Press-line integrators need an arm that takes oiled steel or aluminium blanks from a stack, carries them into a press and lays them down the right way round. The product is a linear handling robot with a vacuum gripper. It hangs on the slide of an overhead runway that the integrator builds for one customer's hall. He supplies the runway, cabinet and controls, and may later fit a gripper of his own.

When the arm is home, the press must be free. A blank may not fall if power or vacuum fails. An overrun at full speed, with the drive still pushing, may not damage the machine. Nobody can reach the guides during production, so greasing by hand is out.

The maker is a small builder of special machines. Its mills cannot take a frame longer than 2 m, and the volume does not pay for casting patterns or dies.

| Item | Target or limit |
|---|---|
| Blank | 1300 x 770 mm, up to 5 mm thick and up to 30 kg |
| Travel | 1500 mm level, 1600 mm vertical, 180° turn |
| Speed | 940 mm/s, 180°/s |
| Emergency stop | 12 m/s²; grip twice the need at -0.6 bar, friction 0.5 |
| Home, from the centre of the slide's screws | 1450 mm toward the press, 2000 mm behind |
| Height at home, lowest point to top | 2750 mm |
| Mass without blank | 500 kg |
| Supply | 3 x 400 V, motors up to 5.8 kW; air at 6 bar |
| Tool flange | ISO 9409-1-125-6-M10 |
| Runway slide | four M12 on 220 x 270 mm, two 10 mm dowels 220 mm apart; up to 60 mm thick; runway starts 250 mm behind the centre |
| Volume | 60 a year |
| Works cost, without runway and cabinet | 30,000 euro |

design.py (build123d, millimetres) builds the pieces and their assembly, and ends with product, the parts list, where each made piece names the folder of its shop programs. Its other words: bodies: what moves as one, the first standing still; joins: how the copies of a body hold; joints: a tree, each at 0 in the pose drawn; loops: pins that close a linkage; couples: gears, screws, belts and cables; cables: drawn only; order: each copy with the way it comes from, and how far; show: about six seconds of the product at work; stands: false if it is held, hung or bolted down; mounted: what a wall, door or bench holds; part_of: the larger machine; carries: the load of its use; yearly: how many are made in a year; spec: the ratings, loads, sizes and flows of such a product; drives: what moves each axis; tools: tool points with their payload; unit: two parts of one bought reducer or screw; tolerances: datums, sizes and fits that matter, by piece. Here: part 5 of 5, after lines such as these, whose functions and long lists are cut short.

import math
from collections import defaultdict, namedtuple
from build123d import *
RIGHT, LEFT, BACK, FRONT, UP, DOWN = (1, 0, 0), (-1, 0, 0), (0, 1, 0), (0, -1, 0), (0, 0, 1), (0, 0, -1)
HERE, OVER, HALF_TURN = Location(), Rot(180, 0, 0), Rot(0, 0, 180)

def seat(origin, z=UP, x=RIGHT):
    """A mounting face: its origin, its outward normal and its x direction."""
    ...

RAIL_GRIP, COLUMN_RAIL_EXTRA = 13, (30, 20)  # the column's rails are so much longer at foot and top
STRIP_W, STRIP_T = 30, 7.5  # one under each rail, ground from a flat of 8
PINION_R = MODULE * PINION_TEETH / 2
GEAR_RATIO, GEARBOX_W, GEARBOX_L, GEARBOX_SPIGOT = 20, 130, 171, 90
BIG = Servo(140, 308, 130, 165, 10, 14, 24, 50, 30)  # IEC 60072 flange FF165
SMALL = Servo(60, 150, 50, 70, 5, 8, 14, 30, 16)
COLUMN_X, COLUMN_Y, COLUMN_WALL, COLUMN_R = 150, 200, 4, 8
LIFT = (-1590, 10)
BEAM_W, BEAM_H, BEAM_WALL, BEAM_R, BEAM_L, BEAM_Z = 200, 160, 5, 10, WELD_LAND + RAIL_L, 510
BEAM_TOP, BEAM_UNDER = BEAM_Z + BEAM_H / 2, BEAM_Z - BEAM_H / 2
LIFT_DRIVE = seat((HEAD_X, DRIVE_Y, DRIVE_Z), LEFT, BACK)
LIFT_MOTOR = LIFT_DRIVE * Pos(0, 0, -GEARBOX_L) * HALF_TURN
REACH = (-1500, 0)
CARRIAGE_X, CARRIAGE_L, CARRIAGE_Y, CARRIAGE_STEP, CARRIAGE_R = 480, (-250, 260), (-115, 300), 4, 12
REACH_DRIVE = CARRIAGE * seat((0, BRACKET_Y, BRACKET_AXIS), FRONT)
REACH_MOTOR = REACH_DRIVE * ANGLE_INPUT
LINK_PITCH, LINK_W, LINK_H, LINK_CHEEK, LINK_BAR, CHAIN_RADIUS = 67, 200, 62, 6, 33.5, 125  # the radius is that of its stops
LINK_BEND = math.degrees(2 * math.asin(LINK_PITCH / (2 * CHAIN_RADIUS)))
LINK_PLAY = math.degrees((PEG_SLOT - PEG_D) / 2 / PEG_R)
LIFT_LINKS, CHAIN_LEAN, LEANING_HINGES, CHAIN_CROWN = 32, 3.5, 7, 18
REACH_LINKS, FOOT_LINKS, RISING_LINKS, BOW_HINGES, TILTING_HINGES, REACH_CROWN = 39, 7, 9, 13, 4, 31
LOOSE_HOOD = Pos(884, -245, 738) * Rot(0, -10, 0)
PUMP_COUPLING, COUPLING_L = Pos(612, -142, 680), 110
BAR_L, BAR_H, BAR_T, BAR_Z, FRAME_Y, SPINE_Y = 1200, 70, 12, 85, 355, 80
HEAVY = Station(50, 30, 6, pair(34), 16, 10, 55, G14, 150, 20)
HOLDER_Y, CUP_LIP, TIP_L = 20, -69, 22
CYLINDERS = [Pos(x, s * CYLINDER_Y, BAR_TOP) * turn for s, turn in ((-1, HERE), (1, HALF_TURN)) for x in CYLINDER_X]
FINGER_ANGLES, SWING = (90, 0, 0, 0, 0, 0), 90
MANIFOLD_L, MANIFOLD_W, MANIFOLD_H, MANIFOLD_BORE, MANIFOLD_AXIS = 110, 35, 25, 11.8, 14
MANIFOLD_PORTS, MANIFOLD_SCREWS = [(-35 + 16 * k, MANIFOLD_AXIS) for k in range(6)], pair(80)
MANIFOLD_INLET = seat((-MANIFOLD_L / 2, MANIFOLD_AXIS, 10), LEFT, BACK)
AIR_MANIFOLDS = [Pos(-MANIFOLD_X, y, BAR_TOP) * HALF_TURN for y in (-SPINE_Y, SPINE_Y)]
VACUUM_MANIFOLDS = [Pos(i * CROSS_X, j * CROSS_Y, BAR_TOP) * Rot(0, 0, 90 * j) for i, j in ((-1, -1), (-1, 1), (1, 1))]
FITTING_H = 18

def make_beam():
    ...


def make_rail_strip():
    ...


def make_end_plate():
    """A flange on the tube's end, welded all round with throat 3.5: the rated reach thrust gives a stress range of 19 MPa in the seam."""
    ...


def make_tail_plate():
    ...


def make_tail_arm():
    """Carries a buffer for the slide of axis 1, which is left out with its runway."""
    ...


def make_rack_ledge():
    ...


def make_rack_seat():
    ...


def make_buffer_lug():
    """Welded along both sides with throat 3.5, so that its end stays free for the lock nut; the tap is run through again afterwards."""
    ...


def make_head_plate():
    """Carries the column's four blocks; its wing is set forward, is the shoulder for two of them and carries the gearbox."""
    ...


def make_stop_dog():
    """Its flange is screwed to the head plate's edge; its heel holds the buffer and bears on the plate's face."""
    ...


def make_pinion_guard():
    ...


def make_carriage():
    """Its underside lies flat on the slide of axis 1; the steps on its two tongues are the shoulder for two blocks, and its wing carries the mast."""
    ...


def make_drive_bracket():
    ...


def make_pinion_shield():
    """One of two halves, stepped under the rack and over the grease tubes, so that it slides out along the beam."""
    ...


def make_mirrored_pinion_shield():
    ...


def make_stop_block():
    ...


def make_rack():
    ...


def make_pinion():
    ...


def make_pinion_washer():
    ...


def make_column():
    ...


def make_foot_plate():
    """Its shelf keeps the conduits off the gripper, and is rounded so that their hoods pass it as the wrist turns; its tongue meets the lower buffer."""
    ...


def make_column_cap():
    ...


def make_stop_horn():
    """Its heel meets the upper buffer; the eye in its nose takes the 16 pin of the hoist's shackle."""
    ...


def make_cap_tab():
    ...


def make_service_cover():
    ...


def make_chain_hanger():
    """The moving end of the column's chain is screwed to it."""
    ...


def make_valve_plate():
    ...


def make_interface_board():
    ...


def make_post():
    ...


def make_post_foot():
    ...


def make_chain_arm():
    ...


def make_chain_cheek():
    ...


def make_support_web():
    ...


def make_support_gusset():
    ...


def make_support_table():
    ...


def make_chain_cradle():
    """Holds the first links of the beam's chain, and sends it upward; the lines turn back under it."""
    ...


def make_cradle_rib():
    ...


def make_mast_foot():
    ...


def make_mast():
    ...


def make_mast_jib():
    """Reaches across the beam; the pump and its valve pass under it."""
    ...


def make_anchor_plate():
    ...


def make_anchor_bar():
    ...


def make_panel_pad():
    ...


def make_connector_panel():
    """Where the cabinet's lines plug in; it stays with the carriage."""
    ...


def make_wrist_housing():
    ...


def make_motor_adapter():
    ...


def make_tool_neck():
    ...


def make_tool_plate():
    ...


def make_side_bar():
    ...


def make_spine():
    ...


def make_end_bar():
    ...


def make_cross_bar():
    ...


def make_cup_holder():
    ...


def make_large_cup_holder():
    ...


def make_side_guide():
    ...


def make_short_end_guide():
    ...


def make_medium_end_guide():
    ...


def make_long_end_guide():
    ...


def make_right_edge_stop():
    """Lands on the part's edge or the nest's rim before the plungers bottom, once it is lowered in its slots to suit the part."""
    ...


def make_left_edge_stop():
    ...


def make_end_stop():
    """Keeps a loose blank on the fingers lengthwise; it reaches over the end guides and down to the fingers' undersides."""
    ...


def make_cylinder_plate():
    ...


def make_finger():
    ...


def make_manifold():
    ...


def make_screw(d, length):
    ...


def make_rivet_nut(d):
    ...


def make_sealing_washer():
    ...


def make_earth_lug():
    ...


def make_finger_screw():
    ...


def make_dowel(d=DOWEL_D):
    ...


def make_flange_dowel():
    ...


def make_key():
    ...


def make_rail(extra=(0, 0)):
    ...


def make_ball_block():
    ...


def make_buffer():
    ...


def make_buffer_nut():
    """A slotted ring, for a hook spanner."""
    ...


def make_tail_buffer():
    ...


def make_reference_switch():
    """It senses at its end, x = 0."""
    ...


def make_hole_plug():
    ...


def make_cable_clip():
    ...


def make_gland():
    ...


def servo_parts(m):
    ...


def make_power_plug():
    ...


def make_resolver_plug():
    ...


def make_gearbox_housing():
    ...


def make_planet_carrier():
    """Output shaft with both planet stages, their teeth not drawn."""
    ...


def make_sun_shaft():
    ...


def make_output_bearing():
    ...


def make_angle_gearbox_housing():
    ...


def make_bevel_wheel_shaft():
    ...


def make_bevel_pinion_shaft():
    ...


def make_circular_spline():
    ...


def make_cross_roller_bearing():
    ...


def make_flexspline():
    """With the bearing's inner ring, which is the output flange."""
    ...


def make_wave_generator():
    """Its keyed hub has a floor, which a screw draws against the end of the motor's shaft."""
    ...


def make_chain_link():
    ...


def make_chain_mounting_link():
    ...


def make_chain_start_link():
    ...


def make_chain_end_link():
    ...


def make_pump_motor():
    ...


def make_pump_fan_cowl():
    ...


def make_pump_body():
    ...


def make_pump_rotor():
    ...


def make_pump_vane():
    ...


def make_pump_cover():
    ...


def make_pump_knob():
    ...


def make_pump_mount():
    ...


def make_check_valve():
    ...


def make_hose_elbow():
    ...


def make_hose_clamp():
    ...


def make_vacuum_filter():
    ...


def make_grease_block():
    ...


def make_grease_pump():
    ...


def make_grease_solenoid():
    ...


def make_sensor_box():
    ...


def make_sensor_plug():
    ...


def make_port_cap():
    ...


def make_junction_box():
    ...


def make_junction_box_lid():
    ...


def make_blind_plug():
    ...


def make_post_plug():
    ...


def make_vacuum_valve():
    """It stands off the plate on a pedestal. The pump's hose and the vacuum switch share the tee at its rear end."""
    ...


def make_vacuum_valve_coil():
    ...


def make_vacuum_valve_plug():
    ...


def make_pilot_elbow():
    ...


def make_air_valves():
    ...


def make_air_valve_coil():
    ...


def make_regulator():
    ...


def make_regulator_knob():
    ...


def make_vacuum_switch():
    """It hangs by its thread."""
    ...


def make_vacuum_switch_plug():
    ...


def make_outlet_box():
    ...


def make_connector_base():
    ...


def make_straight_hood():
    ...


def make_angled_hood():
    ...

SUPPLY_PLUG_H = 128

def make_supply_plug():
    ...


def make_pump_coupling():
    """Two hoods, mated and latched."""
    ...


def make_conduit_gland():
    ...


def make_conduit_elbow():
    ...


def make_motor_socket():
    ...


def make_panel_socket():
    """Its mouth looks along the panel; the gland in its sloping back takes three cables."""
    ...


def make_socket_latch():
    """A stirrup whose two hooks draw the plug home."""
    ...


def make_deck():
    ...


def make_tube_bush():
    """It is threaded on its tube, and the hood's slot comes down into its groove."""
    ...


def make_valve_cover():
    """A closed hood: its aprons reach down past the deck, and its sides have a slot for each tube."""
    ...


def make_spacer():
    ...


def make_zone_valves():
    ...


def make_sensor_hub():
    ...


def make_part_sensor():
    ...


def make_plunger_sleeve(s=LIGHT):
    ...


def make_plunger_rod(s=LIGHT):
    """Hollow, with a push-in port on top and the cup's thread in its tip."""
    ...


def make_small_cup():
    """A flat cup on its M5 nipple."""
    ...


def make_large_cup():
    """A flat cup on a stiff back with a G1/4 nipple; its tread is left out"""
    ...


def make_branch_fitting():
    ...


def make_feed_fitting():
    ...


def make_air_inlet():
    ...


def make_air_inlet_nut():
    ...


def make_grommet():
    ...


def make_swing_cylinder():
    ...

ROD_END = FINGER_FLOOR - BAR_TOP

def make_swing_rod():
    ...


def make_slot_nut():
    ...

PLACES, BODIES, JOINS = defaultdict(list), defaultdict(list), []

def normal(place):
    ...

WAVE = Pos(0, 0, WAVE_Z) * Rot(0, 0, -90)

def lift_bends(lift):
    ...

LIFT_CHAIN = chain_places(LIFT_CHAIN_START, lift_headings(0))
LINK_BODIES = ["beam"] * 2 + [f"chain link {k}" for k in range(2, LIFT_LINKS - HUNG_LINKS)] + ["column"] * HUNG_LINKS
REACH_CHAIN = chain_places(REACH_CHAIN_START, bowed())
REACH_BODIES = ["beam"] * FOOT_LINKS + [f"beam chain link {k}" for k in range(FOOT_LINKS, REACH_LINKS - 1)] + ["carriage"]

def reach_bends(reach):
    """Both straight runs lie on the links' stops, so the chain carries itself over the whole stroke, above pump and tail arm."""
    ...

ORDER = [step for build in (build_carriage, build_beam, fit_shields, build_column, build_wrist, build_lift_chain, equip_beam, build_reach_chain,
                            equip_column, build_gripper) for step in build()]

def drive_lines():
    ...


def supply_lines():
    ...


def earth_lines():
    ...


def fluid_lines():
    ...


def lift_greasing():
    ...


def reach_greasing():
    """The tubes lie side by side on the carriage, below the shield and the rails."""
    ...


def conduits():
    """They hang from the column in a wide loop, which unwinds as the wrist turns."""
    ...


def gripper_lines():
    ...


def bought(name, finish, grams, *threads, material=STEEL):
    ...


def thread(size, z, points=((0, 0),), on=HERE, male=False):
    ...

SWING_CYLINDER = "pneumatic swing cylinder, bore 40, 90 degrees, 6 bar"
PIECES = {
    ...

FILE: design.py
    "Swing rod": bought(SWING_CYLINDER, "stainless steel", 200, thread(5, (ROD_END, ROD_END + 14)), material="stainless steel 304"),
}


# ---------------------------------------------------------------- motion
def hinge(name, on, moves, place, **more):
    return {"name": name, "type": "hinge", "on": on, "moves": moves, "at": list(place.position), "axis": normal(place), **more}


def chain_hinges(name, places, bodies, crown, bends, way):
    """Each end carries the chain up to the crown, where the two parts meet."""
    hinges = []
    for k, bend in bends.items():
        on, moves, axis = (k - 1, k, Vector(way)) if k < crown else (k, k - 1, -Vector(way))
        hinges.append(hinge(f"{name} {k}", bodies[on], bodies[moves], seat(places[k].position, axis), range=[-LINK_PLAY - bend, LINK_BEND - bend], limp=True))
    return hinges


def crown_pin(places, bodies, crown):
    return {"between": bodies[crown - 1:crown + 1], "at": list(places[crown].position), "axis": FRONT}


def rolled(name, bends, place, free):
    """A chain's hinges at that place of its axis; two are left free to close the loop."""
    drawn = bends(0)
    return {f"{name} {k}": bend - drawn[k] for k, bend in bends(place).items() if k not in free}


def travel(start, end):
    """The column's move in short steps, its chain rolling with it."""
    count = round(abs(end - start) / (2 * LINK_PITCH))
    lifts = [start + (end - start) * k / count for k in range(1, count + 1)]
    return [{"move": {"lift": lift, **rolled("chain", lift_bends, lift, (LEANING_HINGES + 2, CHAIN_CROWN + 5))}, "seconds": 0.16, "steady": True} for lift in lifts]


def traverse(start, end, turn=-95, step=75):
    """The beam's move likewise, the wrist turning on the way."""
    count = round(abs(end - start) / step)
    places = [start + (end - start) * k / count for k in range(1, count + 1)]
    return [{"move": {"reach": reach, "wrist": turn * reach / REACH[0], **rolled("beam chain", reach_bends, reach, (FOOT_LINKS + 1, REACH_LINKS - 2))},
             "seconds": 0.085, "steady": True} for reach in places]


def fingers(angles):
    return [{"move": {f"finger {k}": angle - drawn for k, (angle, drawn) in enumerate(zip(angles, FINGER_ANGLES), 1)}, "seconds": 0.5}]


def passage(bar, bore, inlet, outlet):
    return {"of": "air", "bar": bar, "bore": bore, "in": list(inlet.position), "out": list(outlet.position)}


PINION_TURN = 180 / (math.pi * PINION_R)  # degrees a millimetre
# The four flat cups seal at 145 and hold 3960 N at -0.6 bar; the small ones only steady the rim.
# An emergency stop of both slides at 12 m/s2 asks 2 x 30 x (9.81 + 12 + 12 / 0.5) = 2750 N, with the tread's friction of 0.5 and a factor of 2.
PAYLOAD = 30  # kg, a sheet up to 5 thick


def copies(piece, shape):
    return [place * shape for place in PLACES[piece]]


if __name__ == "__main__":
    servo, wrist_servo = servo_parts(BIG), servo_parts(SMALL)
    assembly = Compound(children=[
        *copies("Carriage", make_carriage()),  # Carriage
        *copies("Dowel", make_dowel()),  # Dowel
        *copies("Drive bracket", make_drive_bracket()),  # Drive bracket
        *copies("Angle gearbox housing", make_angle_gearbox_housing()),  # Angle gearbox housing
        *copies("Angle gearbox bearing", make_output_bearing()),  # Angle gearbox bearing
        *copies("Bevel wheel shaft", make_bevel_wheel_shaft()),  # Bevel wheel shaft
        *copies("Bevel pinion shaft", make_bevel_pinion_shaft()),  # Bevel pinion shaft
        *copies("Key", make_key()),  # Key
        *copies("Pinion", make_pinion()),  # Pinion
        *copies("Pinion washer", make_pinion_washer()),  # Pinion washer
        *copies("Servo housing", servo["housing"]),  # Servo housing
        *copies("Servo front bearing", servo["front bearing"]),  # Servo front bearing
        *copies("Servo stator", servo["stator"]),  # Servo stator
        *copies("Servo rotor", servo["rotor"]),  # Servo rotor
        *copies("Servo rear bearing", servo["rear bearing"]),  # Servo rear bearing
        *copies("Servo brake", servo["brake"]),  # Servo brake
        *copies("Servo resolver", servo["resolver"]),  # Servo resolver
        *copies("Servo cover", servo["cover"]),  # Servo cover
        *copies("Power plug", make_power_plug()),  # Power plug
        *copies("Resolver plug", make_resolver_plug()),  # Resolver plug
        *copies("Pinion shield", make_pinion_shield()),  # Pinion shield
        *copies("Mirrored pinion shield", make_mirrored_pinion_shield()),  # Mirrored pinion shield
        *copies("Stop block", make_stop_block()),  # Stop block
        *copies("Reference switch", make_reference_switch()),  # Reference switch
        *copies("Motor socket", make_motor_socket()),  # Motor socket
        *copies("Earth lug", make_earth_lug()),  # Earth lug
        *copies("Beam", make_beam()),  # Beam
        *copies("End plate", make_end_plate()),  # End plate
        *copies("Tail plate", make_tail_plate()),  # Tail plate
        *copies("Rail strip", make_rail_strip()),  # Rail strip
        *copies("Rack ledge", make_rack_ledge()),  # Rack ledge
        *copies("Buffer lug", make_buffer_lug()),  # Buffer lug
        *copies("Rivet nut M6", make_rivet_nut(6)),  # Rivet nut M6
        *copies("Rivet nut M8", make_rivet_nut(8)),  # Rivet nut M8
        *copies("Rail", make_rail()),  # Rail
        *copies("Column rail", make_rail(COLUMN_RAIL_EXTRA)),  # Column rail
        *copies("Rack", make_rack()),  # Rack
        *copies("Buffer", make_buffer()),  # Buffer
        *copies("Buffer nut", make_buffer_nut()),  # Buffer nut
        *copies("Ball block", make_ball_block()),  # Ball block
        *copies("Tail arm", make_tail_arm()),  # Tail arm
        *copies("Tail buffer", make_tail_buffer()),  # Tail buffer
        *copies("Head plate", make_head_plate()),  # Head plate
        *copies("Column", make_column()),  # Column
        *copies("Foot plate", make_foot_plate()),  # Foot plate
        *copies("Rack seat", make_rack_seat()),  # Rack seat
        *copies("Stop horn", make_stop_horn()),  # Stop horn
        *copies("Hole plug", make_hole_plug()),  # Hole plug
        *copies("Rivet nut M5", make_rivet_nut(5)),  # Rivet nut M5
        *copies("Stop dog", make_stop_dog()),  # Stop dog
        *copies("Column cap", make_column_cap()),  # Column cap
        *copies("Cap tab", make_cap_tab()),  # Cap tab
        *copies("Gearbox housing", make_gearbox_housing()),  # Gearbox housing
        *copies("Gearbox bearing", make_output_bearing()),  # Gearbox bearing
        *copies("Planet carrier", make_planet_carrier()),  # Planet carrier
        *copies("Sun shaft", make_sun_shaft()),  # Sun shaft
        *copies("Pinion guard", make_pinion_guard()),  # Pinion guard
        *copies("Wrist housing", make_wrist_housing()),  # Wrist housing
        *copies("Circular spline", make_circular_spline()),  # Circular spline
        *copies("Cross roller bearing", make_cross_roller_bearing()),  # Cross roller bearing
        *copies("Flexspline", make_flexspline()),  # Flexspline
        *copies("Wave generator", make_wave_generator()),  # Wave generator
        *copies("Motor adapter", make_motor_adapter()),  # Motor adapter
        *copies("Wrist servo housing", wrist_servo["housing"]),  # Wrist servo housing
        *copies("Wrist servo front bearing", wrist_servo["front bearing"]),  # Wrist servo front bearing
        *copies("Wrist servo stator", wrist_servo["stator"]),  # Wrist servo stator
        *copies("Wrist servo rotor", wrist_servo["rotor"]),  # Wrist servo rotor
        *copies("Wrist servo rear bearing", wrist_servo["rear bearing"]),  # Wrist servo rear bearing
        *copies("Wrist servo brake", wrist_servo["brake"]),  # Wrist servo brake
        *copies("Wrist servo resolver", wrist_servo["resolver"]),  # Wrist servo resolver
        *copies("Wrist servo cover", wrist_servo["cover"]),  # Wrist servo cover
        *copies("Cable gland", make_gland()),  # Cable gland
        *copies("Service cover", make_service_cover()),  # Service cover
        *copies("Tool neck", make_tool_neck()),  # Tool neck
        *copies("Chain hanger", make_chain_hanger()),  # Chain hanger
        *copies("Post foot", make_post_foot()),  # Post foot
        *copies("Post", make_post()),  # Post
        *copies("Chain arm", make_chain_arm()),  # Chain arm
        *copies("Chain cheek", make_chain_cheek()),  # Chain cheek
        *copies("Post plug", make_post_plug()),  # Post plug
        *copies("Chain start link", make_chain_start_link()),  # Chain start link
        *copies("Chain link", make_chain_link()),  # Chain link
        *copies("Chain end link", make_chain_end_link()),  # Chain end link
        *copies("Support web", make_support_web()),  # Support web
        *copies("Support gusset", make_support_gusset()),  # Support gusset
        *copies("Support table", make_support_table()),  # Support table
        *copies("Cradle rib", make_cradle_rib()),  # Cradle rib
        *copies("Chain cradle", make_chain_cradle()),  # Chain cradle

        *copies("Chain mounting link", make_chain_mounting_link()),  # Chain mounting link
        *copies("Mast foot", make_mast_foot()),  # Mast foot
        *copies("Mast", make_mast()),  # Mast
        *copies("Mast jib", make_mast_jib()),  # Mast jib
        *copies("Anchor plate", make_anchor_plate()),  # Anchor plate
        *copies("Anchor bar", make_anchor_bar()),  # Anchor bar
        *copies("Panel pad", make_panel_pad()),  # Panel pad
        *copies("Panel socket", make_panel_socket()),  # Panel socket
        *copies("Socket latch", make_socket_latch()),  # Socket latch
        *copies("Connector panel", make_connector_panel()),  # Connector panel
        *copies("Air inlet", make_air_inlet()),  # Air inlet
        *copies("Air inlet nut", make_air_inlet_nut()),  # Air inlet nut
        *copies("Supply plug", make_supply_plug()),  # Supply plug
        *copies("Pump coupling", make_pump_coupling()),  # Pump coupling
        *copies("Pump mount", make_pump_mount()),  # Pump mount
        *copies("Pump motor", make_pump_motor()),  # Pump motor
        *copies("Pump fan cowl", make_pump_fan_cowl()),  # Pump fan cowl
        *copies("Pump body", make_pump_body()),  # Pump body
        *copies("Pump rotor", make_pump_rotor()),  # Pump rotor
        *copies("Pump cover", make_pump_cover()),  # Pump cover
        *copies("Pump vane", make_pump_vane()),  # Pump vane
        *copies("Pump knob", make_pump_knob()),  # Pump knob
        *copies("Check valve", make_check_valve()),  # Check valve
        *copies("Hose elbow", make_hose_elbow()),  # Hose elbow
        *copies("Hose clamp", make_hose_clamp()),  # Hose clamp
        *copies("Cable clip", make_cable_clip()),  # Cable clip
        *copies("Vacuum filter", make_vacuum_filter()),  # Vacuum filter
        *copies("Grease block", make_grease_block()),  # Grease block
        *copies("Grease pump", make_grease_pump()),  # Grease pump
        *copies("Grease solenoid", make_grease_solenoid()),  # Grease solenoid
        *copies("Sensor box", make_sensor_box()),  # Sensor box
        *copies("Sensor plug", make_sensor_plug()),  # Sensor plug
        *copies("Port cap", make_port_cap()),  # Port cap
        *copies("Junction box", make_junction_box()),  # Junction box
        *copies("Sealing washer", make_sealing_washer()),  # Sealing washer
        *copies("Interface board", make_interface_board()),  # Interface board
        *copies("Blind plug", make_blind_plug()),  # Blind plug
        *copies("Junction box lid", make_junction_box_lid()),  # Junction box lid
        *copies("Valve plate", make_valve_plate()),  # Valve plate
        *copies("Vacuum valve", make_vacuum_valve()),  # Vacuum valve
        *copies("Air valves", make_air_valves()),  # Air valves
        *copies("Regulator", make_regulator()),  # Regulator
        *copies("Vacuum switch", make_vacuum_switch()),  # Vacuum switch
        *copies("Vacuum switch plug", make_vacuum_switch_plug()),  # Vacuum switch plug
        *copies("Vacuum valve plug", make_vacuum_valve_plug()),  # Vacuum valve plug
        *copies("Pilot elbow", make_pilot_elbow()),  # Pilot elbow
        *copies("Outlet box", make_outlet_box()),  # Outlet box
        *copies("Vacuum valve coil", make_vacuum_valve_coil()),  # Vacuum valve coil
        *copies("Air valve coil", make_air_valve_coil()),  # Air valve coil
        *copies("Regulator knob", make_regulator_knob()),  # Regulator knob
        *copies("Conduit gland", make_conduit_gland()),  # Conduit gland
        *copies("Connector base", make_connector_base()),  # Connector base
        *copies("Angled hood", make_angled_hood()),  # Angled hood
        *copies("Tool plate", make_tool_plate()),  # Tool plate
        *copies("Spine", make_spine()),  # Spine
        *copies("Cross bar", make_cross_bar()),  # Cross bar
        *copies("Slot nut", make_slot_nut()),  # Slot nut
        *copies("Side bar", make_side_bar()),  # Side bar
        *copies("End bar", make_end_bar()),  # End bar
        *copies("Side guide", make_side_guide()),  # Side guide
        *copies("Short end guide", make_short_end_guide()),  # Short end guide
        *copies("Medium end guide", make_medium_end_guide()),  # Medium end guide
        *copies("Long end guide", make_long_end_guide()),  # Long end guide
        *copies("Left edge stop", make_left_edge_stop()),  # Left edge stop
        *copies("End stop", make_end_stop()),  # End stop
        *copies("Right edge stop", make_right_edge_stop()),  # Right edge stop
        *copies("Cup holder", make_cup_holder()),  # Cup holder
        *copies("Plunger sleeve", make_plunger_sleeve()),  # Plunger sleeve
        *copies("Plunger rod", make_plunger_rod()),  # Plunger rod
        *copies("Small cup", make_small_cup()),  # Small cup
        *copies("Large cup holder", make_large_cup_holder()),  # Large cup holder
        *copies("Large plunger sleeve", make_plunger_sleeve(HEAVY)),  # Large plunger sleeve
        *copies("Large plunger rod", make_plunger_rod(HEAVY)),  # Large plunger rod
        *copies("Large cup", make_large_cup()),  # Large cup
        *copies("Cylinder plate", make_cylinder_plate()),  # Cylinder plate
        *copies("Swing cylinder", make_swing_cylinder()),  # Swing cylinder
        *copies("Swing rod", make_swing_rod()),  # Swing rod
        *copies("Finger", make_finger()),  # Finger
        *copies("Finger screw", make_finger_screw()),  # Finger screw
        *copies("Manifold", make_manifold()),  # Manifold
        *copies("Branch fitting", make_branch_fitting()),  # Branch fitting
        *copies("Feed fitting", make_feed_fitting()),  # Feed fitting
        *copies("Sensor hub", make_sensor_hub()),  # Sensor hub
        *copies("Part sensor", make_part_sensor()),  # Part sensor
        *copies("Deck", make_deck()),  # Deck
        *copies("Grommet", make_grommet()),  # Grommet
        *copies("Zone valves", make_zone_valves()),  # Zone valves
        *copies("Conduit elbow", make_conduit_elbow()),  # Conduit elbow
        *copies("Tube bush", make_tube_bush()),  # Tube bush
        *copies("Spacer", make_spacer()),  # Spacer
        *copies("Valve cover", make_valve_cover()),  # Valve cover
        *copies("Straight hood", make_straight_hood()),  # Straight hood
        *copies("Flange dowel", make_flange_dowel()),  # Flange dowel
        *copies("Screw M3x8", make_screw(3, 8)),  # Screw M3x8
        *copies("Screw M4x12", make_screw(4, 12)),  # Screw M4x12
        *copies("Screw M4x20", make_screw(4, 20)),  # Screw M4x20
        *copies("Screw M5x8", make_screw(5, 8)),  # Screw M5x8
        *copies("Screw M5x10", make_screw(5, 10)),  # Screw M5x10
        *copies("Screw M5x12", make_screw(5, 12)),  # Screw M5x12
        *copies("Screw M5x16", make_screw(5, 16)),  # Screw M5x16
        *copies("Screw M5x20", make_screw(5, 20)),  # Screw M5x20
        *copies("Screw M5x25", make_screw(5, 25)),  # Screw M5x25
        *copies("Screw M5x30", make_screw(5, 30)),  # Screw M5x30
        *copies("Screw M5x35", make_screw(5, 35)),  # Screw M5x35
        *copies("Screw M6x12", make_screw(6, 12)),  # Screw M6x12
        *copies("Screw M6x16", make_screw(6, 16)),  # Screw M6x16
        *copies("Screw M6x20", make_screw(6, 20)),  # Screw M6x20
        *copies("Screw M6x25", make_screw(6, 25)),  # Screw M6x25
        *copies("Screw M6x30", make_screw(6, 30)),  # Screw M6x30
        *copies("Screw M6x40", make_screw(6, 40)),  # Screw M6x40
        *copies("Screw M8x12", make_screw(8, 12)),  # Screw M8x12
        *copies("Screw M8x16", make_screw(8, 16)),  # Screw M8x16
        *copies("Screw M8x20", make_screw(8, 20)),  # Screw M8x20
        *copies("Screw M8x25", make_screw(8, 25)),  # Screw M8x25
        *copies("Screw M8x30", make_screw(8, 30)),  # Screw M8x30
        *copies("Screw M8x35", make_screw(8, 35)),  # Screw M8x35
        *copies("Screw M10x25", make_screw(10, 25)),  # Screw M10x25
        *copies("Screw M10x30", make_screw(10, 30)),  # Screw M10x30
        *copies("Screw M10x35", make_screw(10, 35)),  # Screw M10x35
        *copies("Screw M10x40", make_screw(10, 40)),  # Screw M10x40
        *copies("Screw M12x30", make_screw(12, 30)),  # Screw M12x30
        *copies("Screw M12x35", make_screw(12, 35)),  # Screw M12x35
    ])

product = {
    "name": "Cantilever linear robot with vacuum gripper",
    "yearly": 60,
    "pieces": PIECES,
    "bodies": dict(BODIES),
    "joins": JOINS,
    "joints": [
        # The slides' ranges are the controller's; buffers stand OVERRUN beyond each end, and rails and racks cover their stroke.
        {"name": "reach", "type": "slide", "on": "carriage", "moves": "beam", "at": [CARRIAGE_X, 0, BEAM_UNDER - STRIP_T], "axis": RIGHT, "range": REACH},
        {"name": "lift", "type": "slide", "on": "beam", "moves": "column", "at": [COLUMN_X / 2 + STRIP_T, 0, BEAM_Z], "axis": UP, "range": LIFT},
        hinge("wrist", "column", "gripper", WAVE, range=[-185, 5]),
        hinge("reach pinion", "carriage", "reach pinion", REACH_DRIVE),
        hinge("reach rotor", "carriage", "reach rotor", REACH_MOTOR),
        hinge("lift pinion", "beam", "lift pinion", LIFT_DRIVE),
        hinge("lift rotor", "beam", "lift rotor", LIFT_MOTOR),
        hinge("wrist rotor", "column", "wrist rotor", WAVE),
        *[hinge(f"finger {k}", "gripper", f"finger {k}", on if on.position.Y < 0 else on * OVER, range=[-drawn, SWING - drawn])
          for k, (on, drawn) in enumerate(zip(CYLINDERS, FINGER_ANGLES), 1)],
        *chain_hinges("chain", LIFT_CHAIN, LINK_BODIES, CHAIN_CROWN, lift_bends(0), FRONT),
        *chain_hinges("beam chain", REACH_CHAIN, REACH_BODIES, REACH_CROWN, reach_bends(0), BACK),
        {**hinge("supply plug", "carriage", "supply plug", LOOSE_HOOD * Pos(0, 0, SUPPLY_PLUG_H), slack=True), "type": "ball"},  # hangs on its cables
        {**hinge("pump coupling", "beam", "pump coupling", PUMP_COUPLING * Pos(0, 0, COUPLING_L), slack=True), "type": "ball"},  # hangs in its cable
    ],
    "loops": [crown_pin(LIFT_CHAIN, LINK_BODIES, CHAIN_CROWN), crown_pin(REACH_CHAIN, REACH_BODIES, REACH_CROWN)],
    "couples": [
        {"follows": "reach pinion", "drive": "reach", "ratio": -PINION_TURN, "between": ["Pinion-1", "Rack-1"]},
        {"follows": "reach rotor", "drive": "reach pinion", "ratio": GEAR_RATIO, "between": ["Bevel pinion shaft-1", "Bevel wheel shaft-1"], "unit": True},
        {"follows": "lift pinion", "drive": "lift", "ratio": -PINION_TURN, "between": ["Pinion-2", "Rack-2"]},
        {"follows": "lift rotor", "drive": "lift pinion", "ratio": GEAR_RATIO, "between": ["Sun shaft-1", "Planet carrier-1"], "unit": True},
        {"follows": "wrist rotor", "drive": "wrist", "ratio": -100, "between": ["Wave generator-1", "Flexspline-1"], "unit": True},
    ],
    "drives": [
        # 7.5 N m x 20 x 0.92 on a pinion of radius 60; the peak is the gearbox's 300 N m; the brake holds 6000 N
        {"joint": "reach", "by": ["Servo stator-1", "Servo rotor-1"], "rated": 2300, "peak": 5000, "speed": 940, "brake": True},
        {"joint": "lift", "by": ["Servo stator-2", "Servo rotor-2"], "rated": 2300, "peak": 5000, "speed": 940, "brake": True},
        # 1.27 N m x 100 x 0.7
        {"joint": "wrist", "by": ["Wrist servo stator-1", "Wrist servo rotor-1"], "rated": 89, "peak": 260, "speed": 180, "brake": True},
        *[{"joint": f"finger {k}", "by": [f"Swing cylinder-{k}", f"Swing rod-{k}"], "rated": 2, "peak": 3, "speed": 180} for k in range(1, len(CYLINDERS) + 1)],
    ],
    "tools": [{"on": "Tool plate-1", "at": [0, 0, BAR_Z + HOLDER_Y + CUP_LIP], "payload_kg": PAYLOAD}],
    # Supply, all from the control cabinet, which is left out; its stop button and safety relay drop the drives' contactor and the brakes.
    #   3 x 400 V from three servo amplifiers: reach and lift 5 A, 15 A peak (4 x 1.5 mm2); wrist 1.2 A, 3.6 A peak (4 x 0.75 mm2)
    #   24 V brakes, 0.8 A each, from the amplifiers' brake outputs, on a pair in each motor's power cable; resolvers on cables of their own
    #   3 x 400 V, 1.6 A for the pump from a contactor, by the supply plug (4 x 1 mm2)
    #   24 V, 2.5 A and 23 valve and sensor lines from the cabinet's supply and I/O, by the supply plug to X4, X1 and X5 of the interface board
    #   each rail has its breaker in the cabinet; protective earth is in every power cable, and runs in 6 mm2 to lugs on carriage, beam and column
    # Reach motor, brake, resolver, reference switch and grease pump (0.5 A): 17 of the 18 poles of the socket on the carriage.
    # Lift and wrist motors, brakes and resolvers: 12 poles of each of the panel's two sockets.
    # Panel and supply plug stay with the carriage; their eight cables and the air tube cross to the beam in its chain.
    # X2 feeds the air valves, and through them the vacuum valve, the vacuum switch, the wrist's reference switch and the sensor box (lift reference switch, grease pump).
    # X3 feeds the outlet box, and through two conduits the sensor hub with both part sensors and the zone valves: on, off and blow-off for each zone,
    # fingers in and fingers out. The third conduit has vacuum and air.
    "cables": drive_lines() + supply_lines() + earth_lines() + fluid_lines() + lift_greasing() + reach_greasing() + conduits() + gripper_lines(),
    "tolerances": {"together": [["Carriage", "Drive bracket"]]},  # reamed from below, with the bracket screwed on square
    "order": ORDER,
    "show": [*fingers([0] * 6), *travel(0, -804), *travel(-804, -670), *fingers([SWING] * 6), *travel(-670, -134), *traverse(0, REACH[0]),
             *travel(-134, -402), *fingers([0] * 6), *travel(-402, 0), *traverse(REACH[0], 0)],
    "stands": False,
    "part_of": "linear robot on an overhead runway",
    # The slide of axis 1 reaches under the carriage from the tail side, 60 thick at most; its runway lies beyond x = 780, outside the gripper's swing.
    "mounted": ["Carriage-1"],
    "carries": [{"on": ["Spine-1", "Spine-2"], "newtons": PAYLOAD * 9.81}],
    "spec": {"size": [3000, None, 2480], "grams": 365000, "volts": 400, "watts": 5800, "mates": [["Tool neck-1", "PCD 125"]],
             "flows": [passage(bar, 3, on * MANIFOLD_INLET * Pos(0, 0, FITTING_H - 2), on * Pos(*MANIFOLD_PORTS[-1], MANIFOLD_H + FITTING_H - 2))
                       for bar, on in ((6, AIR_MANIFOLDS[0]), (-0.8, VACUUM_MANIFOLDS[0]))]},
}
